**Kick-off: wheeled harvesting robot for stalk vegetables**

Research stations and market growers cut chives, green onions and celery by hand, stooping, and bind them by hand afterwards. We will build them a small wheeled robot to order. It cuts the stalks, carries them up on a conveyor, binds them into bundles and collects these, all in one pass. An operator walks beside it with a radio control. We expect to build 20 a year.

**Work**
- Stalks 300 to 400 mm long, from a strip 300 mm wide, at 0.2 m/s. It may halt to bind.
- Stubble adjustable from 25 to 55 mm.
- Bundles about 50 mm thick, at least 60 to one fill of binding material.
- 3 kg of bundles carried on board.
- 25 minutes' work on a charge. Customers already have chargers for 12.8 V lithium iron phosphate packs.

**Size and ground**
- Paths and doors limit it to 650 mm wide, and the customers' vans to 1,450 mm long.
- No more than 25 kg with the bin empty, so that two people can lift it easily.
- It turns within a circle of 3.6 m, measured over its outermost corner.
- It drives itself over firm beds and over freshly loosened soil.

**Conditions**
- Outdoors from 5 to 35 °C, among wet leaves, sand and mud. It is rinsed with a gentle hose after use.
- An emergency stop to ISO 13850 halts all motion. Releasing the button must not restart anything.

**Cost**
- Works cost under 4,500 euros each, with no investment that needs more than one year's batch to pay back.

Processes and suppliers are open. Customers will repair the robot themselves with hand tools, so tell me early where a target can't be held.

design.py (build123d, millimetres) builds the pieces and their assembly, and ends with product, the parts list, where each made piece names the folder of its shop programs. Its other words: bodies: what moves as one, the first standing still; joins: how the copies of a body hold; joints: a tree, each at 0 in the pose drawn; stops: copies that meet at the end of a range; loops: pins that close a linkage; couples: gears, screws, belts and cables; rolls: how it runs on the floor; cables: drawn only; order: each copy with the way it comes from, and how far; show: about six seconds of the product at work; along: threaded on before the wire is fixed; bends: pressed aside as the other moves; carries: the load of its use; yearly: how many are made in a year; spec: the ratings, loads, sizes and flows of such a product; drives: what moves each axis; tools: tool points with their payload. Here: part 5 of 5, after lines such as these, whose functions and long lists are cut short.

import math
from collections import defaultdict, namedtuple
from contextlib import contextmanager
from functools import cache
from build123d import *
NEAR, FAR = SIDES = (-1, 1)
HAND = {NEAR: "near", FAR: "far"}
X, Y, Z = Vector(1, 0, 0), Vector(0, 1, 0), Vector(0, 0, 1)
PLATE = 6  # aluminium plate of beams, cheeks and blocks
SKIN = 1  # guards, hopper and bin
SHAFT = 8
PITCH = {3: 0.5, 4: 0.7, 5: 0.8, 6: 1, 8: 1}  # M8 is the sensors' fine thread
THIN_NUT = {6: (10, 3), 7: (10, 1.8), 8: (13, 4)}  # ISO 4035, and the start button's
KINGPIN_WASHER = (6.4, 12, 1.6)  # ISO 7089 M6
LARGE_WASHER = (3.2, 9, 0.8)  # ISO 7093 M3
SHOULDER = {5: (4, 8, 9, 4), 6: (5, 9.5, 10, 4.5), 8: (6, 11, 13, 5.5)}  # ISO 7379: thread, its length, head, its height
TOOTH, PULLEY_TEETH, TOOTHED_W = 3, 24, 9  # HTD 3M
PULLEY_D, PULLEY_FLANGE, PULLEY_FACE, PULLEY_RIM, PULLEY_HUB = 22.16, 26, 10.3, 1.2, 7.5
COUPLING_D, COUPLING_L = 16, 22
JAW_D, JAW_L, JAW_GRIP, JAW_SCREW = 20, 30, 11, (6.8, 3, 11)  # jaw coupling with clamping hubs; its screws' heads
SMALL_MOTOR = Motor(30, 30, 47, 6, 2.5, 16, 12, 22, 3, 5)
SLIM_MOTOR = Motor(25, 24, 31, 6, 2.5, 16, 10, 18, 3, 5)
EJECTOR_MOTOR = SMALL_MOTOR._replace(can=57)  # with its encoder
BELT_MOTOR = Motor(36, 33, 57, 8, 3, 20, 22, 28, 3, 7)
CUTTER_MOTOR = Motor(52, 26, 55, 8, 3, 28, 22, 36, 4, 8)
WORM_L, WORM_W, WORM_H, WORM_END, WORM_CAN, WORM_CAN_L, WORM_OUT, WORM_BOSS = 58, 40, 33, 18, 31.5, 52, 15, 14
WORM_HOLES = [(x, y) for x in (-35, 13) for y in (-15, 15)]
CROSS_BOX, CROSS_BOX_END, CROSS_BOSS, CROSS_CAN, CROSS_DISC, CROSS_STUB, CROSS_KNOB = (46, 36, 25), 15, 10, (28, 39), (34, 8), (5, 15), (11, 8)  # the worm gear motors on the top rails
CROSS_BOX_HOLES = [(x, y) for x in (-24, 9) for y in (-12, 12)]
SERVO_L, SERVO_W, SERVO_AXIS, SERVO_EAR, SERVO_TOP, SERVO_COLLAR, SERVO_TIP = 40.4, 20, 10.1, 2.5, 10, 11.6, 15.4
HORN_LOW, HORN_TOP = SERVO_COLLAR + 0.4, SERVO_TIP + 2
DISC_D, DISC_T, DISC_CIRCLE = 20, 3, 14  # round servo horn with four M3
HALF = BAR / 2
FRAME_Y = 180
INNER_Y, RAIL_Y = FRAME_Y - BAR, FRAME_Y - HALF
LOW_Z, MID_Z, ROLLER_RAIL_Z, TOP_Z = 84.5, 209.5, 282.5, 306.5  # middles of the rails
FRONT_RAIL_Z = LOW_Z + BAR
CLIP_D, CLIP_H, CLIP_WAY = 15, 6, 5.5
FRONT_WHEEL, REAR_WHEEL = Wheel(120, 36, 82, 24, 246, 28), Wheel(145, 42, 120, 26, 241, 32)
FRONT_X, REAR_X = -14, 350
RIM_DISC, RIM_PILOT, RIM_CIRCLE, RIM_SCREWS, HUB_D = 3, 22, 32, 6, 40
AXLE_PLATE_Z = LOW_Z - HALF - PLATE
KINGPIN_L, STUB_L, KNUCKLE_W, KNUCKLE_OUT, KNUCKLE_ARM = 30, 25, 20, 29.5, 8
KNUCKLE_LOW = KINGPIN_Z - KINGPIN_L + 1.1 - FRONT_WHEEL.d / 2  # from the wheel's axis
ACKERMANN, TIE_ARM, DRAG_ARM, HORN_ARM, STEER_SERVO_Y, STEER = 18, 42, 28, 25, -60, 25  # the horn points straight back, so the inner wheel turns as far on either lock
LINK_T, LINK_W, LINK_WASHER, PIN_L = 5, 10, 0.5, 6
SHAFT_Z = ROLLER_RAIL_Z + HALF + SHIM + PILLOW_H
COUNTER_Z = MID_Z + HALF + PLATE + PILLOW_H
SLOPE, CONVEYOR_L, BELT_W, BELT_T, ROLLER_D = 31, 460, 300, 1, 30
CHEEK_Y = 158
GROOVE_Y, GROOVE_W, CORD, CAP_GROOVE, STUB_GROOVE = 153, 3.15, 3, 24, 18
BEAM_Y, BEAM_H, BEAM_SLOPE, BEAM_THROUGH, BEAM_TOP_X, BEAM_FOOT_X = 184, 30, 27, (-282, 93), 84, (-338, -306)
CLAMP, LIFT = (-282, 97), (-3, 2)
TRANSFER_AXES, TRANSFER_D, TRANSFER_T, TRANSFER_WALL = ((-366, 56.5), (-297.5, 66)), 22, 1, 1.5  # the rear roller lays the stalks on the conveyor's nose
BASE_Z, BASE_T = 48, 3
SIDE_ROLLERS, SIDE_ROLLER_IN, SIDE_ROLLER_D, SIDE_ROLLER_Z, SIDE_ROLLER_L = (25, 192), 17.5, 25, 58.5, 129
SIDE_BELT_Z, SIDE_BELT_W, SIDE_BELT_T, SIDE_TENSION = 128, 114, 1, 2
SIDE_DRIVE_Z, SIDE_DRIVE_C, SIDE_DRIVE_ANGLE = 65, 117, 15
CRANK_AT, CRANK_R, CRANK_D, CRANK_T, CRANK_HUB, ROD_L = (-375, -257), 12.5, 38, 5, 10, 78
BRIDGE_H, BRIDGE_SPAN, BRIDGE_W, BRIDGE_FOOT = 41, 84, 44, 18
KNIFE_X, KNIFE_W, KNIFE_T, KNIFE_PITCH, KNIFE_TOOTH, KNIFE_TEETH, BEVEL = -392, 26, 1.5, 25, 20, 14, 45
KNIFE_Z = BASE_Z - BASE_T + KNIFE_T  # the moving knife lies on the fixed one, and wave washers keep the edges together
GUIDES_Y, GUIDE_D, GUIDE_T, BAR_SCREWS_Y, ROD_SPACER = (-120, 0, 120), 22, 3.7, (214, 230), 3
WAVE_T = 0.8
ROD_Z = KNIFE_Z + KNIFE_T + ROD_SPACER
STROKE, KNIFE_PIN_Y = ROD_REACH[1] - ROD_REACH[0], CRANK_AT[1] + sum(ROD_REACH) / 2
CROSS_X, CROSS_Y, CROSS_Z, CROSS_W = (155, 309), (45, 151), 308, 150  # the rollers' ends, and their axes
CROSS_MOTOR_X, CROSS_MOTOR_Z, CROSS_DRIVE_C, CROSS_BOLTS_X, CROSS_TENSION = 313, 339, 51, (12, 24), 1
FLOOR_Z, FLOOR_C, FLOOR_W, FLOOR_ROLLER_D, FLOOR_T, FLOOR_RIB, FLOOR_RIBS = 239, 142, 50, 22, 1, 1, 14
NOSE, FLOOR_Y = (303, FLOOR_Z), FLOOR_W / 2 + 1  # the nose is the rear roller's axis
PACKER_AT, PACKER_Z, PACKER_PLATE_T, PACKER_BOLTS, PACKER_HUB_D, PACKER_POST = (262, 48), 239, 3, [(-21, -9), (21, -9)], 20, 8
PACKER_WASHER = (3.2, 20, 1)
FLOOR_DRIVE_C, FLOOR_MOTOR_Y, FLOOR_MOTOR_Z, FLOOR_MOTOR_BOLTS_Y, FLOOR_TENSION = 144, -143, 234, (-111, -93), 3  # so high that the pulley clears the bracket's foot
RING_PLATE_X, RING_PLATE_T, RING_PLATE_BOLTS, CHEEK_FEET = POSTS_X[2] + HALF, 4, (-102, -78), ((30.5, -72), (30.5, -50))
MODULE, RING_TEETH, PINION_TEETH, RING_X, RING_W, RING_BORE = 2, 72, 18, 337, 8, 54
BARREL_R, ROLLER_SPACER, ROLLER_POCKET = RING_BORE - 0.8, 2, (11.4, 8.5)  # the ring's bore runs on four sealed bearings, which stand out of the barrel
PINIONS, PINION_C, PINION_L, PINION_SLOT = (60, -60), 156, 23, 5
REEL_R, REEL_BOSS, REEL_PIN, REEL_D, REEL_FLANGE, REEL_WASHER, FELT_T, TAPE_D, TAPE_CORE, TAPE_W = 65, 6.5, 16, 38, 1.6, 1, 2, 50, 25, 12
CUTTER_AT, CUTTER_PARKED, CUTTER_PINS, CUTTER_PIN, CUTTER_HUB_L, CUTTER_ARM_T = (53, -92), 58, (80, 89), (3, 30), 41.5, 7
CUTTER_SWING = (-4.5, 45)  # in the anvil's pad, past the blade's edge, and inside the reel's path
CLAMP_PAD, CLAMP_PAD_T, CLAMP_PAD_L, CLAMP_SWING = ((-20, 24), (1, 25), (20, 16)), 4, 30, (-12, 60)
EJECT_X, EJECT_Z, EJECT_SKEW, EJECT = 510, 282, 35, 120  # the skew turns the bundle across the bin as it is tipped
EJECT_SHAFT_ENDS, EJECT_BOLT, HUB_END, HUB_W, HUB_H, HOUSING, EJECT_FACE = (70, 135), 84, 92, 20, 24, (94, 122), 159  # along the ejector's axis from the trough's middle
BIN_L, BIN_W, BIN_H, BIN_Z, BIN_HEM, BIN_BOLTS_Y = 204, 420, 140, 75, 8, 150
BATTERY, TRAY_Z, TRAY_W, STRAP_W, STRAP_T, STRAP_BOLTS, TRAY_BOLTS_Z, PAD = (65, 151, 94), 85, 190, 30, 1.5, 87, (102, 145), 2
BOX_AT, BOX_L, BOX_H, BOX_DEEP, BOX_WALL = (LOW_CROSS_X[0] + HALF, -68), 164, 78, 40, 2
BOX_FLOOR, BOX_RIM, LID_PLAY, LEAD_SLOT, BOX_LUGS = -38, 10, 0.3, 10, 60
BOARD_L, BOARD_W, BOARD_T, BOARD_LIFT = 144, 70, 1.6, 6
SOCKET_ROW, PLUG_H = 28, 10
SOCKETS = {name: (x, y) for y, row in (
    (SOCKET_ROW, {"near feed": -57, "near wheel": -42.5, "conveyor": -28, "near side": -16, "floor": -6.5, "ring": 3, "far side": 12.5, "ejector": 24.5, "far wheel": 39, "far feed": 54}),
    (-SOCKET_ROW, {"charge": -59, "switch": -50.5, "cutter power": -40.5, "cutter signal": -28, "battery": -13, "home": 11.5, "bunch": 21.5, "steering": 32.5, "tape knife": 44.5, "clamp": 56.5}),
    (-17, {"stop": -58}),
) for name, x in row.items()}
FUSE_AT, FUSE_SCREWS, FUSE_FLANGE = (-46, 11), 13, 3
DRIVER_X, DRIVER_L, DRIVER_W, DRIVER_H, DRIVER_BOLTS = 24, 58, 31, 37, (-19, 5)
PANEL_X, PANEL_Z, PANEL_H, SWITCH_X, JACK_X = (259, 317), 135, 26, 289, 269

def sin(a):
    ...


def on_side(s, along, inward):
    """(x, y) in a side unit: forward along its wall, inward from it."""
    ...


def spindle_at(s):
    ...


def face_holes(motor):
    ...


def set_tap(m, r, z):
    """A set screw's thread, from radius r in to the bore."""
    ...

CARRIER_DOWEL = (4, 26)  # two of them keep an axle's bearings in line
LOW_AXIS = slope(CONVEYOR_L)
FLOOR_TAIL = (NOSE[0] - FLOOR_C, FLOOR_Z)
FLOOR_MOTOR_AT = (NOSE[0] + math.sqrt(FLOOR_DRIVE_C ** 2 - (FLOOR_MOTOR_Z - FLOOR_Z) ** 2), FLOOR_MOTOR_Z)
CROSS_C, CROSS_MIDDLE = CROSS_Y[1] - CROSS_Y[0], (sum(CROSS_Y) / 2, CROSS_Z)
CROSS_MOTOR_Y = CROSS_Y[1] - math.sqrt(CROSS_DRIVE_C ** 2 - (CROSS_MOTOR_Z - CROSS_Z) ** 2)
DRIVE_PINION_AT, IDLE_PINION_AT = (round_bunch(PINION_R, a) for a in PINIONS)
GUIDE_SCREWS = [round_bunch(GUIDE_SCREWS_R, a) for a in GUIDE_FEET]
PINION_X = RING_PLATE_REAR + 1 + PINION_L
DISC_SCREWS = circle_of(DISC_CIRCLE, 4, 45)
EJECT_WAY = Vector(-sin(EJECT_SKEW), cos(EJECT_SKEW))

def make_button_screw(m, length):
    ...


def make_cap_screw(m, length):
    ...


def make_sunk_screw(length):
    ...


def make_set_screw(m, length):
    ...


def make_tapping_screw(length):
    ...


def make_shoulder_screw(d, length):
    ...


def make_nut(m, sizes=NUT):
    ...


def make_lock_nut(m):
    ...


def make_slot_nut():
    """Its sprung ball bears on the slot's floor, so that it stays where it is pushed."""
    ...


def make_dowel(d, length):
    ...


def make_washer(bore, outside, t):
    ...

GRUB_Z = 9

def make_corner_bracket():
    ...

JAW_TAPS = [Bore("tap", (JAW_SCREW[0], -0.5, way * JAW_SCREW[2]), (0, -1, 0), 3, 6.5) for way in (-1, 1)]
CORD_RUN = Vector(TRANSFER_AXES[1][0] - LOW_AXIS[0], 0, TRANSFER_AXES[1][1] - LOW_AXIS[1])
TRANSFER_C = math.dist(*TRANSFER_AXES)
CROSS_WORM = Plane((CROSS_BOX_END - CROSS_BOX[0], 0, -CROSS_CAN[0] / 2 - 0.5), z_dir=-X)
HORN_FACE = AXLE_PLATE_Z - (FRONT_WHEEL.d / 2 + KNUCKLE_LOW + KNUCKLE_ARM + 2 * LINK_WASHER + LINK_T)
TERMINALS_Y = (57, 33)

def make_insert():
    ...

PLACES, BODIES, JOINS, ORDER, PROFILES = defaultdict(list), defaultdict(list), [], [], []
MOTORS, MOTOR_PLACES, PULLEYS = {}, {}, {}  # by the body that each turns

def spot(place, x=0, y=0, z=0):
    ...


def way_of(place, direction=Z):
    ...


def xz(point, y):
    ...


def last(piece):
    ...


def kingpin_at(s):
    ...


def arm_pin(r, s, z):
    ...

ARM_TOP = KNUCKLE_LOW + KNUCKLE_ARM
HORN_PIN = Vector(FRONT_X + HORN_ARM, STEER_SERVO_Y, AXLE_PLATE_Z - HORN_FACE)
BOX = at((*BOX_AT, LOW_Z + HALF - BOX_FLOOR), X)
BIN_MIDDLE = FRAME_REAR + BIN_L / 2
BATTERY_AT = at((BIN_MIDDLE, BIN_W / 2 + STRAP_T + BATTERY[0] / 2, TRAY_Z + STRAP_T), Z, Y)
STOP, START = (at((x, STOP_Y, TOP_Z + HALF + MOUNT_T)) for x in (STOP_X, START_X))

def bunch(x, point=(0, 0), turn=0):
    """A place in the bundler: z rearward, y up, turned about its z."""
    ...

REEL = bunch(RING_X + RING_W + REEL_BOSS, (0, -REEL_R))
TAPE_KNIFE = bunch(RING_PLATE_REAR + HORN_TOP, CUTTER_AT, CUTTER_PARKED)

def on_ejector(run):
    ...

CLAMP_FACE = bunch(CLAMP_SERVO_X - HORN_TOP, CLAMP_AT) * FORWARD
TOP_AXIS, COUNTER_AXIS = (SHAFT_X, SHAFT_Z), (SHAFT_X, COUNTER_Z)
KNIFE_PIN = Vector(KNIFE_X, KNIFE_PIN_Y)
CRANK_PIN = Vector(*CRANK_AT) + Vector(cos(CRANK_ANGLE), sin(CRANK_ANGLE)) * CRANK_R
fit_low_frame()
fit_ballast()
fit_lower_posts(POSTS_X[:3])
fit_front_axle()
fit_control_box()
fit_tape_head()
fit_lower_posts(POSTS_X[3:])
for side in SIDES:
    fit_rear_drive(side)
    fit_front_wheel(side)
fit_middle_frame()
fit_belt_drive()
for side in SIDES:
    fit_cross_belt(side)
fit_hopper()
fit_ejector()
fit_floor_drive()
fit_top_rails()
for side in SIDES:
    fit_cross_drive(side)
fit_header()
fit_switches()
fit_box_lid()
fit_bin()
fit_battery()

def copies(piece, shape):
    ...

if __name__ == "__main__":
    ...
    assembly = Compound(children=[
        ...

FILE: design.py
        *copies("Corner bracket", make_corner_bracket()),  # Corner bracket
        *copies("Slot nut", make_slot_nut()),  # Slot nut
        *copies("Spacer 20", make_washer(4.3, 8, BEAM_Y - CHEEK_Y - PLATE)),  # Spacer 20
        *copies("Rod spacer", make_washer(4.1, 6, ROD_SPACER)),  # Rod spacer
        *copies("Packer washer", make_washer(*PACKER_WASHER)),  # Packer washer
        *copies("Spacer ring 3x2", make_washer(3.05, 5, ROLLER_SPACER)),  # Spacer ring 3x2
        *copies("Spacer ring 6x2", make_washer(6.05, 8, 2)),  # Spacer ring 6x2
        *copies("Spacer ring 6x3", make_washer(6.05, 8, 3)),  # Spacer ring 6x3
        *copies("Spacer ring 8x1", make_washer(8.05, 10, 1)),  # Spacer ring 8x1
        *copies("Link washer", make_washer(5.1, 10, LINK_WASHER)),  # Link washer
        *copies("Wave washer M5", make_washer(5.3, 10, WAVE_T)),  # Wave washer M5
        *copies("Dowel 3x30", make_dowel(*CUTTER_PIN)),  # Dowel 3x30
        *copies("Dowel 4x26", make_dowel(*CARRIER_DOWEL)),  # Dowel 4x26
        *copies("Large washer M3", make_washer(*LARGE_WASHER)),  # Large washer M3
        *copies("Washer M5", make_washer(5.3, 10, 1)),  # Washer M5
        *copies("Washer M6", make_washer(*KINGPIN_WASHER)),  # Washer M6
        *copies("Reel washer", make_washer(5.3, 30, REEL_WASHER)),  # Reel washer
        *copies("Brake felt", make_washer(5.1, 9, FELT_T)),  # Brake felt
        *copies("Insert M4x8", make_insert()),  # Insert M4x8
        *copies("Button screw M3x5", make_button_screw(3, 5)),  # Button screw M3x5
        *copies("Button screw M3x6", make_button_screw(3, 6)),  # Button screw M3x6
        *copies("Button screw M3x8", make_button_screw(3, 8)),  # Button screw M3x8
        *copies("Button screw M3x10", make_button_screw(3, 10)),  # Button screw M3x10
        *copies("Button screw M3x12", make_button_screw(3, 12)),  # Button screw M3x12
        *copies("Button screw M3x16", make_button_screw(3, 16)),  # Button screw M3x16
        *copies("Button screw M3x25", make_button_screw(3, 25)),  # Button screw M3x25
        *copies("Button screw M3x30", make_button_screw(3, 30)),  # Button screw M3x30
        *copies("Button screw M3x35", make_button_screw(3, 35)),  # Button screw M3x35
        *copies("Button screw M4x6", make_button_screw(4, 6)),  # Button screw M4x6
        *copies("Button screw M4x8", make_button_screw(4, 8)),  # Button screw M4x8
        *copies("Button screw M4x10", make_button_screw(4, 10)),  # Button screw M4x10
        *copies("Button screw M4x12", make_button_screw(4, 12)),  # Button screw M4x12
        *copies("Button screw M4x16", make_button_screw(4, 16)),  # Button screw M4x16
        *copies("Cap screw M3x8", make_cap_screw(3, 8)),  # Cap screw M3x8
        *copies("Cap screw M3x40", make_cap_screw(3, 40)),  # Cap screw M3x40
        *copies("Cap screw M4x6", make_cap_screw(4, 6)),  # Cap screw M4x6
        *copies("Cap screw M4x12", make_cap_screw(4, 12)),  # Cap screw M4x12
        *copies("Cap screw M4x35", make_cap_screw(4, 35)),  # Cap screw M4x35
        *copies("Cap screw M4x40", make_cap_screw(4, 40)),  # Cap screw M4x40
        *copies("Cap screw M5x20", make_cap_screw(5, 20)),  # Cap screw M5x20
        *copies("Lock nut M3", make_lock_nut(3)),  # Lock nut M3

        *copies("Lock nut M4", make_lock_nut(4)),  # Lock nut M4
        *copies("Lock nut M5", make_lock_nut(5)),  # Lock nut M5
        *copies("Nut M3", make_nut(3)),  # Nut M3
        *copies("Nut M5", make_nut(5)),  # Nut M5
        *copies("Set screw M3x3", make_set_screw(3, 3)),  # Set screw M3x3
        *copies("Set screw M4x5", make_set_screw(4, 5)),  # Set screw M4x5
        *copies("Set screw M4x8", make_set_screw(4, 8)),  # Set screw M4x8
        *copies("Set screw M4x10", make_set_screw(4, 10)),  # Set screw M4x10
        *copies("Shoulder screw 5x6", make_shoulder_screw(5, 6)),  # Shoulder screw 5x6
        *copies("Shoulder screw 5x16", make_shoulder_screw(5, 16)),  # Shoulder screw 5x16
        *copies("Shoulder screw 6x25", make_shoulder_screw(6, 25)),  # Shoulder screw 6x25
        *copies("Shoulder screw 8x25", make_shoulder_screw(8, 25)),  # Shoulder screw 8x25
        *copies("Shoulder screw 8x30", make_shoulder_screw(8, 30)),  # Shoulder screw 8x30
        *copies("Sunk screw M3x8", make_sunk_screw(8)),  # Sunk screw M3x8
        *copies("Tapping screw 2.9x6.5", make_tapping_screw(6.5)),  # Tapping screw 2.9x6.5
        *copies("Tapping screw 2.9x8", make_tapping_screw(8)),  # Tapping screw 2.9x8
        *copies("Tapping screw 2.9x9.5", make_tapping_screw(9.5)),  # Tapping screw 2.9x9.5
        *copies("Tapping screw 2.9x13", make_tapping_screw(13)),  # Tapping screw 2.9x13
        *copies("Thin nut M6", make_nut(6, THIN_NUT)),  # Thin nut M6
        *copies("Thin nut M8x1", make_nut(8, THIN_NUT)),  # Thin nut M8x1
    ])


# ================================================================ product
ALUMINIUM, SOFT_SHEET, STAINLESS = "aluminium 6061-T6", "aluminium 5052-H32", "stainless steel 304"
RED, GREEN, LIME, BLACK, WHITE = "#d8182c plastic", "#22c24a plastic", "#7ee816 plastic", "black plastic", "white plastic"
MADE = [
    ("aluminium 6063-T6", "aluminium", ["Low rail", "Middle rail", "Roller rail", "Top rail", "Front rail", "Cross member", "Lower post", "Short post", "Upper post", "Roller tube", "Transfer tube", "Cross tube"]),
    (ALUMINIUM, "aluminium", ["Axle plate", "Near knuckle", "Far knuckle", "Tie rod", "Drag link", "Front hub", "Rear hub", "Axle carrier", "Beam", "Head cheek", "Foot cheek", "Bed spacer", "Near stay", "Far stay",
                              "Drive cap", "Bearing cap", "Transfer stub", "Near base", "Far base", "Cutter bar", "Crank", "Connecting rod", "Axle block", "Spindle block", "Floor roller", "Ejector plate",
                              "Hand wheel", "Plain stub", "Drive stub", "Packer plate"]),
    (ALUMINIUM, "black paint", ["Ring plate"]),
    (ALUMINIUM, "#d8182c paint", ["Countershaft plate"]),
    ("silicone", "#1470f0 plastic", ["Packer star"]),
    ("phosphor bronze", "bronze", ["Knife slide"]),
    (SOFT_SHEET, "aluminium", ["Motor hat", "Slider bed", "Pedestal", "Hopper", "Scoop end", "Near motor bracket", "Far motor bracket", "Battery tray", "Battery strap", "Guard bracket",
                               "Near side frame", "Far side frame", "Bridge"]),
    (SOFT_SHEET, "#d8182c paint", ["Floor motor mount"]),
    (SOFT_SHEET, "#f2c400 paint", ["Stop plate"]),
    (SOFT_SHEET, "polished aluminium", ["Upper guard", "Lower guard", "Scoop"]),
    (STAINLESS, "stainless steel", ["Bin", "Bin corner"]),
    ("steel", "black paint", ["Ballast"]),
    ("hardened shaft steel", "nickel", ["Rear axle", "Top shaft", "Countershaft", "Low axle", "Side axle", "Spindle", "Ejector shaft", "Floor shaft", "Tail shaft"]),
    ("stainless spring steel 301", "stainless steel", ["Fixed knife", "Moving knife", "Tape blade"]),
    ("acetal (POM)", WHITE, ["Skid", "Knife guide", "Reel hub"]),
    ("PA12", RED, ["Cable clip", "Belt motor mount", "Drive roller", "Idler roller", "Scoop hub", "Clamp mount", "Ejector mount", "Ring guide", "Ring keeper", "Drive pinion", "Idle pinion",
                   "Tape knife arm", "Tape anvil", "Switch panel"]),
    ("PA12", GREEN, ["Tape ring", "Bunch clamp"]),
    ("PA12", BLACK, ["Near hopper cheek", "Far hopper cheek", "Floor bed", "Packer hub", "Packer spacer"]),
    ("PA12", WHITE, ["Cross bar"]),
    ("PA12", LIME, ["Control box", "Box lid"]),
    ("FR4", "green plastic", ["Control board"]),
]
STANDARD = {"Button screw": "ISO7380", "Cap screw": "ISO4762", "Sunk screw": "ISO10642", "Set screw": "ISO4026", "Tapping screw": "TAPPING", "Nut": "ISO4032", "Thin nut": "ISO4035",
            "Lock nut": "ISO10511", "Washer": "ISO7089", "Dowel": "ISO2338"}
BLACK_SCREWS = ("Cap screw M4x6", "Cap screw M5x20")


def thread(d, start, end, male=False):
    return {"male": male, "d": d, "pitch": PITCH.get(d, 1), "from": list(start), "to": list(end)}


def tapped(holes):
    return [thread(h.d, h.at, Vector(h.at) + Vector(h.along) * h.depth) for h in holes]


def bought(name, material, finish, grams, **more):
    return {"bought": name, "material": material, "finish": finish, "grams": grams, **more}


def flat_belt(kind, centres, roller, t, width, stretch, finish):
    """Ordered by its inside length, which is short of its path by the stretch in per cent."""
    length = round((2 * centres + math.pi * roller) / (1 + stretch / 100))
    return bought(f"endless {kind} conveyor belt {width} x {t} x {length}", "rubber", finish, round(width * t * length * 0.00114))


def planetary(piece, name, motor, grams, finish="steel", box_finish="aluminium"):
    holes = [thread(motor.screw, (x, y, 0), (x, y, -motor.deep)) for x, y in face_holes(motor)]
    return {f"{piece} gearbox": bought(name, "steel", box_finish, 0.42 * grams, threads=holes), f"{piece} can": bought(name, "steel", finish, 0.52 * grams),
            f"{piece} cap": bought(name, "steel", "aluminium" if motor in (CUTTER_MOTOR, SLIM_MOTOR) else BLACK, 0.03 * grams), f"{piece} shaft": bought(name, "steel", "steel", 0.03 * grams)}


BRUSHLESS = "brushless, with built-in controller (PWM and direction in, speed pulses out, limit 3.2 A)"
WORM_MOTOR = f"worm gear motor 12 V 40 rpm 3 N m, 2.5 A, self-locking, {BRUSHLESS}"
CROSS_MOTOR = "worm gear motor 12 V 400 rpm 0.15 N m, 1.6 A, with encoder and rear shaft"
SERVO = "hobby servo 7.4 V 3.2 N m, metal gears, 25 tooth spline"
STOP_BUTTON = "emergency stop button 16 mm, 1 NC, 24 V 3 A, with nut"
START_BUTTON = "push button 7 mm, 1 NO, momentary, 24 V 1 A, with nut"
CUTTER_DRIVER = "DC motor driver 12 V 15 A with heat sink and current trip"
PIECES = {name: {"folder": name.lower().replace(" ", "_"), "material": material, "finish": finish} for material, finish, names in MADE for name in names}
for name in PLACES:
    kind, _, size = name.rpartition(" ")
    if kind in STANDARD:
        PIECES[name] = {"bought": f"{STANDARD[kind]} {size}", "finish": "blackened steel" if name in BLACK_SCREWS else "zinc steel"}
    elif kind == "Shoulder screw":
        d, length = map(int, size.split("x"))
        m, long = SHOULDER[d][:2]
        PIECES[name] = bought(f"shoulder screw ISO 7379 {d} x {length}, M{m}", "steel", "blackened steel", round(d * d * (length + 18) / 150), threads=[thread(m, (0, 0, 0), (0, 0, -long), True)])
PIECES |= {
    **planetary("Small motor", "planetary gear motor 30 mm, 12 V 240 rpm 0.35 N m, 1.4 A", SMALL_MOTOR, 210, box_finish="black paint"),
    **planetary("Ejector motor", "planetary gear motor 30 mm, 12 V 15 rpm 1.5 N m, 0.8 A, with Hall encoder", EJECTOR_MOTOR, 240),
    **planetary("Belt motor", f"planetary gear motor 36 mm, 12 V 200 rpm 0.9 N m, 2.6 A, {BRUSHLESS}", BELT_MOTOR, 370),
    **planetary("Cutter motor", "planetary gear motor 52 mm, 12 V 350 rpm 1.2 N m, 6 A", CUTTER_MOTOR, 720, "black paint", "black paint"),
    "Worm motor gearbox": bought(WORM_MOTOR, "zinc", "aluminium", 230, threads=[thread(4, (x, y, 0), (x, y, -6)) for x, y in WORM_HOLES]),
    "Worm motor can": bought(WORM_MOTOR, "steel", "steel", 170),
    "Worm motor shaft": bought(WORM_MOTOR, "steel", "steel", 10),
    "Servo": bought(SERVO, "ABS", BLACK, 62),
    "Servo output": bought(SERVO, "steel", "steel", 3, threads=[thread(3, (0, 0, SERVO_TIP), (0, 0, SERVO_TIP - 6))]),
    "Servo horn": bought("servo horn, 25 teeth, 25 mm, M4", "aluminium", "#d8182c paint", 5, threads=[thread(4, (HORN_ARM, 0, HORN_FACE), (HORN_ARM, 0, HORN_LOW))]),
    "Servo disc": bought("round servo horn 20 mm, 25 teeth, four M3 on 14", "aluminium", "aluminium", 3, threads=[thread(3, (x, y, HORN_TOP), (x, y, HORN_TOP - DISC_T)) for x, y in DISC_SCREWS]),
    **planetary("Floor motor", "planetary gear motor 25 mm, 12 V 300 rpm 0.15 N m, 0.9 A", SLIM_MOTOR, 110),
    **planetary("Packer motor", "planetary gear motor 25 mm, 12 V 100 rpm 0.4 N m, 0.9 A", SLIM_MOTOR, 110),
    "Cross motor gearbox": bought(CROSS_MOTOR, "zinc", "aluminium", 115, threads=[thread(3, (x, y, 0), (x, y, -6)) for x, y in CROSS_BOX_HOLES]),
    "Cross motor can": bought(CROSS_MOTOR, "steel", "steel", 75),
    "Cross motor cap": bought(CROSS_MOTOR, "aluminium", "aluminium", 15),
    "Cross motor shaft": bought(CROSS_MOTOR, "steel", "steel", 6),
    **{f"{end} {part}": bought(f"wheel {wheel.d} x {wheel.w}, hollow rubber tyre on a bright rim, six holes on {RIM_CIRCLE}", material, finish, round(wheel.d * wheel.d / share))
       for end, wheel in (("Front", FRONT_WHEEL), ("Rear", REAR_WHEEL)) for part, material, finish, share in (("rim", "aluminium", "aluminium", 130), ("tyre", "rubber", "black rubber", 110))},
    "Coupling 6 to 8": bought(f"rigid coupling 6 to 8, {COUPLING_D} x {COUPLING_L}", "aluminium", "aluminium", 9, threads=tapped(set_tap(4, COUPLING_D / 2, way * COUPLING_L / 4) for way in (-1, 1))),
    **{f"Jaw coupling {d} to {SHAFT}": bought(f"jaw coupling {d} to {SHAFT} with clamping hubs, {JAW_D} x {JAW_L}, 5 N m", "aluminium", "aluminium", 19, threads=tapped(JAW_TAPS)) for d in (EJECTOR_MOTOR.shaft, SHAFT)},
    **{name: bought(f"timing pulley HTD 3M, 24 teeth, bore {d}", "aluminium", "aluminium", 16, threads=tapped([set_tap(4, 8, PULLEY_HUB / 2)])) for name, d in (("Pulley", SHAFT), ("Pulley bore 6", SMALL_MOTOR.shaft))},
    **{name: bought(f"timing belt HTD {2 * centres + PULLEY_TEETH * TOOTH:.0f}-3M-{TOOTHED_W}", "rubber", "black rubber", round(centres / 18))
       for name, centres in (("Conveyor toothed belt", SHAFT_Z - COUNTER_Z), ("Side toothed belt", SIDE_DRIVE_C), ("Pinion belt", PINION_C), ("Floor toothed belt", FLOOR_DRIVE_C),
                             ("Cross toothed belt", CROSS_DRIVE_C))},
    "Conveyor belt": flat_belt("PVC", CONVEYOR_L, ROLLER_D, BELT_T, BELT_W, 0.3, "#12cfc0 plastic"),
    "Transfer belt": flat_belt("elastic PU", TRANSFER_C, TRANSFER_D, TRANSFER_T, BELT_W, 2, "#12cfc0 plastic"),
    "Floor belt": flat_belt("cross-ribbed elastic PU", FLOOR_C, FLOOR_ROLLER_D, FLOOR_T, FLOOR_W, 3, "#12cfc0 plastic"),
    "Cross belt": flat_belt("elastic PU", CROSS_C, TRANSFER_D, TRANSFER_T, CROSS_W, 2, "#12cfc0 plastic"),
    "Side belt": flat_belt("PU", SIDE_ROLLERS[1] - SIDE_ROLLERS[0], SIDE_ROLLER_D, SIDE_BELT_T, SIDE_BELT_W, 0.6, "#1470f0 plastic"),
    "Round belt": bought(f"endless PU round belt {CORD} x {(2 * CORD_RUN.length + math.pi * ((CAP_GROOVE + STUB_GROOVE) / 2 + CORD)) / 1.06:.0f}", "rubber", "#e8781e plastic", 1),  # stretched 6 %
    "Anvil pad": bought("silicone sponge pad 6 x 14 x 8", "foam", "black rubber", 0.3),  # the tape doesn't stick to it
    "Tape roll": bought("roll of bundling tape 12 mm x 33 m, 25 mm core", "PP", "#7a2fb0 plastic", 18, prop=True),
    "Peel shim": bought("laminated shim for KP08, 2.5 mm in layers of 0.1", "aluminium", "aluminium", 4),
    "Pillow block": bought("pillow block bearing KP08", "zinc", "zinc", 32),
    "Pillow block ring": bought("pillow block bearing KP08", "steel", "steel", 6, threads=tapped([set_tap(3, 6, GRUB_Z)])),
    "Kingpin bush": bought("flanged plain bush 8 x 10 x 7.5", "bronze", "bronze", 2),
    **{f"Bearing 686 {ring} ring": bought("ball bearing 686-2RS", "steel", "steel", grams) for ring, grams in (("outer", 1.9), ("inner", 0.8))},
    **{f"Bearing 623 {ring} ring": bought("stainless ball bearing 623-2RS", "stainless steel", "steel", grams) for ring, grams in (("outer", 1.2), ("inner", 0.4))},
    **{f"Bearing {kind} {ring} ring": bought(f"flanged ball bearing {kind}-2RS", "steel", "steel", grams) for kind in ("F624", "F686", "F688") for ring, grams in (("outer", 3), ("inner", 1.2))},
    "Battery": bought("LiFePO4 battery 12.8 V 12 Ah with protection board and thermistor, 25 A", "ABS", BLACK, 1400),
    "Battery pad": bought("self-adhesive foam pad 3 mm", "foam", "black rubber", 2),
    "Cutter driver": bought(CUTTER_DRIVER, "aluminium", "black paint", 95),
    "Driver terminals": bought(CUTTER_DRIVER, "PA6", WHITE, 8),
    "Fuse holder": bought("blade fuse holder with 25 A fuse", "PA6", RED, 12),
    "Main switch": {"bought": "SWITCH rocker"},
    "Charging socket": {"bought": "JACK 5.5x2.1"},
    "Stop button": bought(STOP_BUTTON, "PA6", BLACK, 12, threads=[thread(16, (0, 0, 0), (0, 0, -10), True)]),
    "Stop button head": bought(STOP_BUTTON, "PA6", RED, 8),
    "Stop button nut": bought("ring nut M16 x 1", "PA6", BLACK, 1, threads=[thread(16, (0, 0, 0), (0, 0, 5))]),
    "Start button": bought(START_BUTTON, "brass", GREEN, 4, threads=[{**thread(7, (0, 0, 3), (0, 0, -4), True), "pitch": 0.75}]),
    "Start button nut": bought("panel nut M7 x 0.75", "brass", "nickel", 0.6, threads=[{**thread(7, (0, 0, 0), (0, 0, THIN_NUT[7][1])), "pitch": 0.75}]),
    "Home sensor": bought("Hall switch M8 x 1, NPN, 5 to 24 V", "brass", "nickel", 15, threads=[thread(8, (0, 0, 0), (0, 0, 32), True)]),
    "Bunch sensor": bought("diffuse photoelectric sensor, smooth barrel 8 mm, range 30 mm, NPN, 12 V", "brass", "nickel", 15),
    "Home magnet": {"bought": "MAGNET 6x3"},
    "Corner bracket": bought("corner bracket for 15 mm profile", "aluminium", "aluminium", 3),
    "Slot nut": bought("T-slot nut M3 with spring ball for 15 mm profile", "steel", "zinc steel", 0.9, threads=[thread(3, (0, 0, 0), (0, 0, -2.4))]),
    "Spacer 20": bought("aluminium spacer 4.3 x 8 x 20", "aluminium", "aluminium", 2),
    "Rod spacer": bought("steel spacer 4.1 x 6 x 3", "steel", "steel", 0.4),
    **{f"Spacer ring {d}x{t}": bought(f"bearing spacer ring {d} x {d + 2} x {t}", "steel", "steel", round((d + 1) * t / 40, 1)) for d, t in ((3, 2), (6, 2), (6, 3), (8, 1))},
    "Link washer": bought("PTFE thrust washer 5 x 10 x 0.5", "PTFE", WHITE, 0.1),
    "Wave washer M5": bought("stainless wave spring washer 5.3 x 10 x 0.25, free height 1.4, about 30 N at 0.8", "stainless steel", "stainless steel", 0.12),
    "Packer washer": bought("fender washer 3.2 x 20 x 1", "stainless steel", "stainless steel", 2.4),
    "Reel washer": bought("fender washer 5.3 x 30 x 1", "stainless steel", "stainless steel", 5),
    "Brake felt": bought("felt washer 5 x 9 x 2", "felt", "grey paint", 0.1),
    "Insert M4x8": {"bought": "INSERT M4x8"},
    "Large washer M3": bought("large washer ISO 7093 M3", "steel", "zinc steel", 0.3),
}


def hinge(name, on, point, axis, moves=None, **more):
    return {"name": name, "type": "hinge", "on": on, "moves": moves or name, "at": list(point), "axis": list(axis), **more}


def nth(piece, s):
    """The near or the far copy."""
    return f"{piece}-{SIDES.index(s) + 1}"


JOINTS = [
    hinge("steering", "chassis", (FRONT_X, STEER_SERVO_Y, AXLE_PLATE_Z - SERVO_COLLAR), Z, "horn", range=[-STEER, STEER]),
    hinge("drag link", "horn", HORN_PIN - Z * (LINK_WASHER + LINK_T / 2), Z),
    *(hinge(f"{HAND[s]} knuckle", "chassis", kingpin_at(s), Z) for s in SIDES),
    hinge("tie rod", "near knuckle", arm_pin(TIE_ARM, NEAR, KNUCKLE_LOW - LINK_WASHER - LINK_T / 2), Z),
    *(hinge(f"{HAND[s]} front wheel", f"{HAND[s]} knuckle", kingpin_at(s) + Y * s * (KNUCKLE_OUT + STUB_L / 2), Y) for s in SIDES),
    *(hinge(f"{HAND[s]} rear wheel", "chassis", (REAR_X, s * RAIL_Y, REAR_WHEEL.d / 2), Y) for s in SIDES),
    hinge("header height", "chassis", xz(TOP_AXIS, 0), Y, "header", range=list(LIFT), holds_by=["Near stay-1", "Beam-1"]),
    hinge("conveyor", "chassis", xz(COUNTER_AXIS, -RAIL_Y), Y, "countershaft"),
    hinge("top roller", "chassis", xz(TOP_AXIS, 0), Y),
    hinge("low roller", "header", xz(LOW_AXIS, 0), Y),
    *(hinge(f"{name} transfer roller", "header", xz(axis, 0), Y) for axis, name in zip(TRANSFER_AXES, ("front", "rear"))),
    hinge("cutter", "header", (*CRANK_AT, BASE_Z + BRIDGE_H), Z, "crank"),
    hinge("rod", "crank", CRANK_PIN + Z * (ROD_Z + LINK_T / 2), Z),
    {"name": "knife", "type": "slide", "on": "header", "moves": "knife", "at": [KNIFE_X, 0, KNIFE_Z], "axis": list(Y), "range": [-STROKE / 2, STROKE / 2]},  # the crank sets its ends; its slots are longer
    *(hinge(f"{HAND[s]} side belt", "header", (*spindle_at(s), SIDE_DRIVE_Z), s * Z, f"{HAND[s]} spindle") for s in SIDES),
    *(hinge(f"{HAND[s]} {kind} roller", "header", (*on_side(s, along, SIDE_ROLLER_IN), SIDE_BELT_Z), s * Z) for s in SIDES for kind, along in zip(("drive", "idler"), SIDE_ROLLERS)),
    hinge("floor belt", "chassis", xz(FLOOR_MOTOR_AT, FLOOR_MOTOR_Y), Y, "floor pulley"),
    hinge("floor roller", "chassis", xz(NOSE, 0), Y),
    hinge("tail roller", "chassis", xz(FLOOR_TAIL, 0), Y),
    hinge("tape ring", "chassis", bunch(RING_X + RING_W / 2).position, X),
    hinge("tape drive", "chassis", bunch(RING_PLATE_X, DRIVE_PINION_AT).position, X, "drive pinion"),
    hinge("idle pinion", "chassis", bunch(PINION_X - PINION_L / 2, IDLE_PINION_AT).position, X),
    hinge("reel", "tape ring", spot(REEL, z=REEL_PIN / 2), X, holds_by=["Brake felt-1", "Reel washer-1"]),
    hinge("tape knife", "chassis", TAPE_KNIFE.position, X, range=list(CUTTER_SWING)),
    *(hinge(f"ring roller {n}", "chassis", bunch(RING_X + RING_W / 2, hole).position, X) for n, hole in enumerate(GUIDE_SCREWS, 1)),
    *(hinge(f"{HAND[s]} cross belt", "chassis", (CROSS_MOTOR_X, s * CROSS_MOTOR_Y, CROSS_MOTOR_Z), s * X, f"{HAND[s]} cross pulley") for s in SIDES),
    *(hinge(f"{HAND[s]} {place} cross roller", "chassis", (sum(CROSS_X) / 2, s * y, CROSS_Z), s * X) for s in SIDES for place, y in zip(("inner", "outer"), CROSS_Y)),
    *(hinge(f"{HAND[s]} packer", "chassis", (PACKER_AT[0], s * PACKER_AT[1], PACKER_Z), s * Z) for s in SIDES),
    hinge("ejector", "chassis", on_ejector(sum(HOUSING) / 2), EJECT_WAY, "scoop", range=[0, EJECT]),
    hinge("bunch clamp", "scoop", CLAMP_FACE.position, X, range=list(CLAMP_SWING)),
]
LOOPS = [
    {"between": ["drag link", "near knuckle"], "at": list(arm_pin(DRAG_ARM, NEAR, ARM_TOP + LINK_WASHER + LINK_T / 2)), "axis": list(Z)},
    {"between": ["tie rod", "far knuckle"], "at": list(arm_pin(TIE_ARM, FAR, KNUCKLE_LOW - LINK_WASHER - LINK_T / 2)), "axis": list(Z)},
    {"between": ["rod", "knife"], "at": list(KNIFE_PIN + Z * (ROD_Z + LINK_T / 2)), "axis": list(Z)},
]
COUPLES = [
    {"follows": "top roller", "drive": "conveyor", "between": [PULLEYS["top roller"], PULLEYS["countershaft"]], "belt": "Conveyor toothed belt-1"},
    {"follows": "low roller", "drive": "top roller", "between": ["Roller tube-2", "Roller tube-1"], "belt": "Conveyor belt-1"},
    {"follows": "rear transfer roller", "drive": "low roller", "between": ["Transfer stub-4", "Bearing cap-2"], "belt": "Round belt-1"},
    {"follows": "front transfer roller", "drive": "rear transfer roller", "between": ["Transfer tube-1", "Transfer tube-2"], "belt": "Transfer belt-1"},
    *({"follows": f"{HAND[s]} drive roller", "drive": f"{HAND[s]} side belt", "between": [nth("Drive roller", s), PULLEYS[f"{HAND[s]} spindle"]], "belt": nth("Side toothed belt", s)} for s in SIDES),
    *({"follows": f"{HAND[s]} idler roller", "drive": f"{HAND[s]} drive roller", "between": [nth("Idler roller", s), nth("Drive roller", s)], "belt": nth("Side belt", s)} for s in SIDES),
    {"follows": "floor roller", "drive": "floor belt", "between": [PULLEYS["floor roller"], PULLEYS["floor pulley"]], "belt": "Floor toothed belt-1"},
    {"follows": "tail roller", "drive": "floor roller", "between": ["Floor roller-2", "Floor roller-1"], "belt": "Floor belt-1"},
    *({"follows": f"{HAND[s]} outer cross roller", "drive": f"{HAND[s]} cross belt", "between": [PULLEYS[f"{HAND[s]} outer cross roller"], PULLEYS[f"{HAND[s]} cross pulley"]], "belt": nth("Cross toothed belt", s)} for s in SIDES),
    *({"follows": f"{HAND[s]} inner cross roller", "drive": f"{HAND[s]} outer cross roller", "between": [BODIES[f"{HAND[s]} {place} cross roller"][0] for place in ("inner", "outer")], "belt": nth("Cross belt", s)} for s in SIDES),
    # While the ring's gap passes the drive pinion, the idle pinion drives it; only the first mesh is listed
    {"follows": "tape ring", "drive": "tape drive", "ratio": -PINION_TEETH / RING_TEETH, "between": ["Tape ring-1", "Drive pinion-1"]},
    {"follows": "idle pinion", "drive": "tape drive", "between": ["Idle pinion-1", "Drive pinion-1"], "belt": "Pinion belt-1", "ratio": 1},
]
# The scoop finds its zero at this stop, at a low current, where its encoder stands still.
STOPS = [{"joint": "ejector", "at": 0, "between": ["Clamp mount-1", last("Cross member")]}]
# Peaks are what the current limits of bridges and brushless motors and the cutter driver's 15 A give, or less. The brakes are the self-locking worms
DRIVES = [
    *({"joint": f"{HAND[s]} rear wheel", "by": MOTORS[f"{HAND[s]} rear wheel"], "rated": 3, "peak": 3.8, "speed": 200, "brake": True} for s in SIDES),
    {"joint": "cutter", "by": MOTORS["crank"], "rated": 1.2, "peak": 3, "speed": 2100},
    {"joint": "conveyor", "by": MOTORS["countershaft"], "rated": 0.9, "peak": 1.1, "speed": 1200},
    *({"joint": joint, "by": MOTORS[body], "rated": 0.35, "peak": 0.5, "speed": 1440}
      for joint, body in (("near side belt", "near spindle"), ("far side belt", "far spindle"), ("tape drive", "drive pinion"))),
    *({"joint": joint, "by": MOTORS[body], "rated": 1, "peak": 3.2, "speed": 300} for joint, body in (("steering", "horn"), ("tape knife", "tape knife"), ("bunch clamp", "bunch clamp"))),
    {"joint": "floor belt", "by": MOTORS["floor pulley"], "rated": 0.15, "peak": 0.3, "speed": 1800},
    *({"joint": f"{HAND[s]} cross belt", "by": MOTORS[f"{HAND[s]} cross pulley"], "rated": 0.15, "peak": 0.19, "speed": 2400} for s in SIDES),
    *({"joint": f"{HAND[s]} packer", "by": MOTORS[f"{HAND[s]} packer"], "rated": 0.4, "peak": 0.5, "speed": 600} for s in SIDES),
    {"joint": "ejector", "by": MOTORS["scoop"], "rated": 1.5, "peak": 3, "speed": 90},
]


def cable(d, finish, chassis, moving=(), body="header"):
    """Runs straight from corner to corner, on the chassis and then on a moving body, and is bent round each."""
    corners = [Vector(point) for point in (*chassis, *moving)]
    legs = [b - a for a, b in zip(corners, corners[1:])]
    rooms = [leg.length if k in (0, len(legs) - 1) else leg.length / 2 for k, leg in enumerate(legs)]
    points = [(0, corners[0], legs[0])]
    for k, (before, after) in enumerate(zip(legs, legs[1:]), 1):
        if k in (len(chassis) - 1, len(chassis)) and body != "header":  # the slack loop at a joint
            points.append((k, corners[k], before.normalized() + after.normalized()))
            continue
        reach = min(rooms[k - 1], rooms[k], CABLE_BEND / max(sin(before.get_angle(after) / 2), 0.2))
        points += [(k, corners[k] - before.normalized() * reach, before), (k, corners[k] + after.normalized() * reach, after)]
    points.append((len(legs), corners[-1], legs[-1]))
    kept = [point for point, following in zip(points, points[1:]) if (following[1] - point[1]).length > 1] + points[-1:]
    return {"d": d, "finish": finish, "through": [["chassis" if k < len(chassis) else body, list(point), list(way.normalized())] for k, point, way in kept]}


def plug(socket, z, across=0):
    """From a plug on the control board out through the slot in the box's floor, and down to this height."""
    x, y = SOCKETS[socket]
    bend = spot(BOX, x + across, y, BOX_DEEP - LEAD_SLOT / 2)
    return [spot(BOX, x + across, y, BOX_WALL + BOARD_LIFT + BOARD_T + PLUG_H), bend, Vector(bend.X, bend.Y, z)]


def lane(s, k):
    """Leads lie side by side in a loom, four to a row."""
    return Vector(k % 4, -s * (k // 4), -((k + k // 4) % 4)) * LOOM_PITCH


def loom(socket, s, k, up, *onward, across=0):
    """Under the box to a low rail, back along that, up the second post, and on from there."""
    route = on_hand(s, [(LOOM_X[0], LOOM_Y, LOOM_Z), (LOOM_X[1], LOOM_Y, LOOM_Z), (LOOM_X[1], LOOM_Y, up), *((x, LOOM_Y, up) for x in onward)])
    return [*plug(socket, LOOM_Z + lane(s, k).Z, across), *shifted(route, *lane(s, k))]


def into(point, way, lead=14):
    """Straight onto a terminal that looks along way."""
    return [Vector(point) + way * lead, Vector(point)]


def motor_end(body, motor=SMALL_MOTOR):
    return into(spot(MOTOR_PLACES[body], z=-motor.gearbox - motor.can - 4.5), way_of(MOTOR_PLACES[body], -Z))


def cross_end(s, across):
    """At the back of the encoder's housing."""
    rim = CROSS_WORM.offset(CROSS_CAN[1] + CROSS_DISC[1] / 2).origin + Vector(0, s * across, CROSS_DISC[0] / 2)
    return into(spot(MOTOR_PLACES[f"{HAND[s]} cross pulley"], *rim), X)


def worm_end(body):
    return into(spot(MOTOR_PLACES[body], WORM_END - WORM_L - WORM_CAN_L - 8, 0, -WORM_H / 2), way_of(MOTOR_PLACES[body], -X), 16)


def servo_end(body):
    return into(spot(MOTOR_PLACES[body], SERVO_AXIS, 0, -22), way_of(MOTOR_PLACES[body], X))


def sensor_end(piece, lead=14):
    return into(spot(PLACES[piece][0], z=38), way_of(PLACES[piece][0]), lead)


def driver_terminal(n):
    return into((DRIVER_X - DRIVER_L / 2 - 5, -INNER_Y + 4, FRONT_RAIL_Z + HALF + 5 * n), -X, 20)


def battery_terminal(n):
    return into(spot(BATTERY_AT, 0, TERMINALS_Y[n], BATTERY[2] + 6), Z, 14 + 5 * n)[::-1]


def shifted(points, dx=0, dy=0, dz=0):
    return [Vector(point) + Vector(dx, dy, dz) for point in points]


def on_hand(s, points):
    return [(x, s * y, z) for x, y, z in points]


RED_WIRE, BLACK_WIRE, PALE_WIRE = "#d8182c plastic", "black rubber", "#d9d6c4 plastic"
CABLE_BEND, LOOM_PITCH, LOOM_X, LOOM_Y, LOOM_Z, UPPER_LOOM_Z = 11, 4, (140, 234), 161, 78, 218
BATTERY_LEADS = [(412, 214, 196), (412, 150, 190), (415, 85, 105), (395, 80, 70), (200, -75, 70), (170, -75, 70)]  # down beside the ballast
TO_DRIVER = [(70, -122, 72), (66, -122, 120), (-30, -122, 124)]
CUTTER_LEADS = [(-60, -168, 111), (-95, -180, 113)], [(-150, -195, 118), (-215, -195, 108), (-255, -198, 80), (-282, -235, 55), (-297, -268, 58), (-305, -276, 90)]
SIDE_LEADS = [(140, 161, 72), (112, 161, 72), (108, 161, 104), (70, 157, 118), (64, 150, 153), (-15, 150, 153), (-55, 171, 116), (-95, 181, 119)], [(-150, 197, 125), (-215, 197, 115)]
CLIPPED = -FRAME_Y - 2.2
FUSE_IN, FUSE_OUT = (spot(BOX, FUSE_AT[0] + way * 10, FUSE_AT[1], -8) for way in (-1, 1))
# Rails.  BAT 12.8 V, 25 A: battery, fuse, control board.  The charging socket hangs on BAT through a 3 A fuse on the board.
#   LOGIC 12.8 V, 0.6 A: BAT through the main switch; feeds the sensors, the 3.3 V regulator (0.5 A) and the start button.
#   DRIVE 12.8 V, 30 A: BAT through the relay; feeds the brushless motors, all bridges, the cutter driver and SERVO.  The relay's coil has one line, through the stop button.
#   Into it lead, each behind a diode, DRIVE, which holds the relay in, and LOGIC through the start button and a transistor.  The controller reads both buttons and DRIVE, and
#   lets the transistor conduct for half a second at each fresh press of start, with the stop button closed: after a stop nothing moves until start is pressed anew.
#   The coil's return runs through a second transistor, which the controller lets conduct from that press until the stop button opens or the main switch cuts LOGIC: so the
#   main switch drops the relay too, and charge left on DRIVE can't pull it in again.
#   SERVO 7.4 V, 5 A: step-down converter on DRIVE.
# Loads, each on the socket of its name.  Brushless, through a 4 A fuse each: near wheel, far wheel and conveyor (five cores).  The worms hold the wheels, so there is no brake output.
#   Seven bridges.  Limited to 3.2 A: near and far feed, each with that side's cross belt (1.6 A; six cores, with its encoder on 3.3 V) and packer (0.9 A; two cores,
#   spliced in at the plug), which always run together.  To 2 A: near side, far side, floor and ring (two cores).  To 1.6 A: ejector (six cores, with its encoder).
#   Cutter motor: 6 A from the cutter driver (15 A), which takes cutter power and cutter signal.  Servos: steering, tape knife and clamp (three cores).
#   Inputs: home and bunch sensors (three cores); main switch, stop and start buttons (two cores).  There is no fan.
CABLES = [
    cable(3, RED_WIRE, [*battery_terminal(0), *BATTERY_LEADS, (125, -140, 70), (80, -140, 70), (80, -140, 110), *into(FUSE_IN, -Y)]),
    cable(3, RED_WIRE, [*plug("battery", 71, -3.6), (80, -88, 71), (80, -88, 110), *into(FUSE_OUT, Y)]),
    cable(3, BLACK_WIRE, [*battery_terminal(1), *shifted(BATTERY_LEADS, 4, 0, -3.5), *plug("battery", 66.5, 3.6)[::-1]]),
    cable(3, BLACK_WIRE, [*loom("charge", NEAR, 6, 105)[:-1], (242, -157, 110), *into((JACK_X, -FRAME_Y + 9, PANEL_Z), Y, 24)]),
    cable(3, BLACK_WIRE, [*plug("switch", 70), (112, -150, 66), (96, -188, 62), (100, CLIPPED, LOW_Z + CLIP_WAY), (185, CLIPPED, LOW_Z + CLIP_WAY), (266, -184, 99), (270, -146, 104), *into((SWITCH_X, -FRAME_Y + 13, PANEL_Z), Y, 22)]),
    cable(3, BLACK_WIRE, [*loom("stop", FAR, 8, UPPER_LOOM_Z, 370, across=2.5), (395, 158, 226), *into(spot(STOP, z=-34), -Z, 56)]),
    cable(3, BLACK_WIRE, [*loom("stop", FAR, 9, UPPER_LOOM_Z, 370, across=-2.5), (401, 158, 232), (408, 200, 233), *into(spot(START, z=-19), -Z, 60)]),
    cable(2.5, RED_WIRE, [*plug("cutter power", 72, -2.5), *TO_DRIVER, *driver_terminal(4)]),
    cable(2.5, BLACK_WIRE, [*plug("cutter power", 69, 2.5), *shifted(TO_DRIVER, -3, 3, -3), *driver_terminal(3)]),
    cable(2.5, PALE_WIRE, [*plug("cutter signal", 75), *shifted(TO_DRIVER, 3, 6, 3), *driver_terminal(5)]),
    *(cable(2.5, finish, [*driver_terminal(n)[::-1], *shifted(CUTTER_LEADS[0], dz=up)], [*shifted(CUTTER_LEADS[1], up / 2, dz=up), *into((CRANK_AT[0] + CUTTER_MOTOR.d / 2, CRANK_AT[1], 99 + up), X, 24)])
      for finish, n, up in ((BLACK_WIRE, 1, 0), (RED_WIRE, 2, 3))),
    cable(3, PALE_WIRE, [*plug("near side", 72), *on_hand(NEAR, SIDE_LEADS[0])], [*on_hand(NEAR, SIDE_LEADS[1]), (-289, -199, 128), (-319, -199, 167), (-312, -196, 236), *motor_end("near spindle")]),
    cable(3, PALE_WIRE, [*plug("far side", 72), *on_hand(FAR, SIDE_LEADS[0])],
          [*on_hand(FAR, SIDE_LEADS[1]), (-258, 203, 80), (-288, 240, 55), (-335, 256, 53), (-371, 246, 56), (-369, 244, 165), (-366, 238, 236), *motor_end("far spindle")]),
    cable(4, BLACK_WIRE, [*plug("conveyor", 76), (137, 22, 76), (112, 22, 100), (112, 22, 205), *motor_end("countershaft", BELT_MOTOR)]),
    cable(4, BLACK_WIRE, [*plug("floor", 76), (137, -158, 76), (137, -158, 170), (112, -188, 190), (118, -187, MID_Z + CLIP_WAY), (150, CLIPPED, MID_Z + CLIP_WAY), (270, CLIPPED, MID_Z + CLIP_WAY), (384, -186, 210), (412, -218, 224), *motor_end("floor pulley", SLIM_MOTOR)]),
    cable(3, BLACK_WIRE, [*loom("ring", FAR, 4, 195), (220, 120, 215), *motor_end("drive pinion")]),
    cable(4, BLACK_WIRE, [*loom("ejector", FAR, 3, UPPER_LOOM_Z, 290), (325, 161, 228), (345, 222, 236), *motor_end("scoop", EJECTOR_MOTOR)]),
    *(cable(4, BLACK_WIRE, [*loom(f"{HAND[s]} wheel", s, 0, 152, 350), (350, s * LOOM_Y, 188), *worm_end(f"{HAND[s]} rear wheel")]) for s in SIDES),
    *(cable(3, BLACK_WIRE, [*loom("near feed", NEAR, k, UPPER_LOOM_Z, 350, across=way * 2), *shifted([(388, -158, 212), (416, -159, 222), (416, -159, 252), (398, -186, 268)], way * 2, dz=-way * 2), *cross_end(NEAR, -way * 3)]) for k, way in ((1, 1), (2, -1))),

    *(cable(3, BLACK_WIRE, [*loom("far feed", FAR, k, UPPER_LOOM_Z, 292, across=way * 2), *shifted([(300, 160, 275), (305, 192, 285), (352, 190, 312)], way * 2), *cross_end(FAR, -way * 3)]) for k, way in ((1, -1), (2, 1))),
    *(cable(2.5, BLACK_WIRE, [*loom(f"{HAND[s]} feed", s, k, 146, across=5), (250, s * 110, 146), *motor_end(f"{HAND[s]} packer", SLIM_MOTOR)]) for s, k in ((NEAR, 3), (FAR, 10))),
    cable(3, BLACK_WIRE, [*loom("home", NEAR, 4, 160), (240, -14, 165), *sensor_end("Home sensor", 30)]),
    cable(3, BLACK_WIRE, [*loom("bunch", FAR, 7, UPPER_LOOM_Z, 315), (330, 150, 245), *sensor_end("Bunch sensor", 50)]),
    cable(2.5, BLACK_WIRE, [*loom("tape knife", FAR, 5, 178, 295), *servo_end("tape knife")]),
    cable(2.5, BLACK_WIRE, [*plug("steering", 72), (75, -40, 72), (60, -70, 93), (11, -88, 93), *servo_end("horn")]),
    cable(2.5, BLACK_WIRE, [*loom("clamp", FAR, 6, UPPER_LOOM_Z, 372), (405, 157, 228), (457, 157, 230), (476, 116, 250), (476, 98, 298)],
          [(472, 64, 301), (514, 66, 296), (514, 42, 244), (514, 0, 230), (470, -50, 236), (445, -74, 230), *servo_end("bunch clamp")], "scoop"),
]


def running(turns):
    pairs = {f"{HAND[s]} {drive}": angle * turns for s in SIDES for drive, angle in (("side belt", 360), ("cross belt", 720), ("packer", 180))}
    return {"cutter": 720 * turns, "conveyor": 360 * turns, "floor belt": 540 * turns, **pairs}


def ring(angle):
    return {"tape drive": angle * RING_TEETH / PINION_TEETH}


product = {
    "name": "Stalk-vegetable harvesting and bundling robot",
    "yearly": 20,
    "pieces": PIECES,
    "bodies": {body: [] if body == "chassis" else names for body, names in BODIES.items()},
    "joins": JOINS,
    "joints": JOINTS,
    "stops": STOPS,
    "bends": [["Anvil pad-1", "Dowel 3x30-1"]],
    "loops": LOOPS,
    "couples": COUPLES,
    "drives": DRIVES,
    "rolls": {"along": [-1, 0, 0], "wheels": [[f"{HAND[s]} {end} wheel", nth(f"{end.title()} tyre", s)] for end in ("front", "rear") for s in SIDES]},
    "tools": [{"on": "Bin-1", "at": [BIN_MIDDLE, 0, BIN_Z + SKIN], "payload_kg": 3}],
    "carries": [{"on": ["Bin-1"], "newtons": 30}],
    "cables": CABLES,
    "order": ORDER,
    # Cut, lift and pack, with the tape's end clamped on the anvil; halt and close the clamp; lay most of a turn; let the end go and wind on; hook the tape,
    # draw it out, clamp and cut it; tip the bundle across the bin and let it go.
    "show": [
        {"move": {"bunch clamp": CLAMP_SWING[1], "tape knife": CUTTER_SWING[0]}, "seconds": 0.8},
        {"move": {"roll": 300, **running(2)}, "seconds": 1.5, "steady": True},
        {"move": {"bunch clamp": 0}, "seconds": 0.4},
        {"move": ring(300), "seconds": 0.8},
        {"move": {"tape knife": 0, **ring(540)}, "seconds": 0.6},
        {"move": {"tape knife": CUTTER_SWING[1]}, "seconds": 0.2},
        {"move": ring(720), "seconds": 0.5},
        {"move": {"tape knife": CUTTER_SWING[0]}, "seconds": 0.5},
        {"move": {"ejector": EJECT}, "seconds": 1.3},
        {"move": {"bunch clamp": CLAMP_SWING[1]}, "seconds": 0.3},
        {"move": {"ejector": 0, "steering": 20}, "seconds": 1.3},
    ],
    "spec": {"grams": 21200, "volts": 12.8},
}
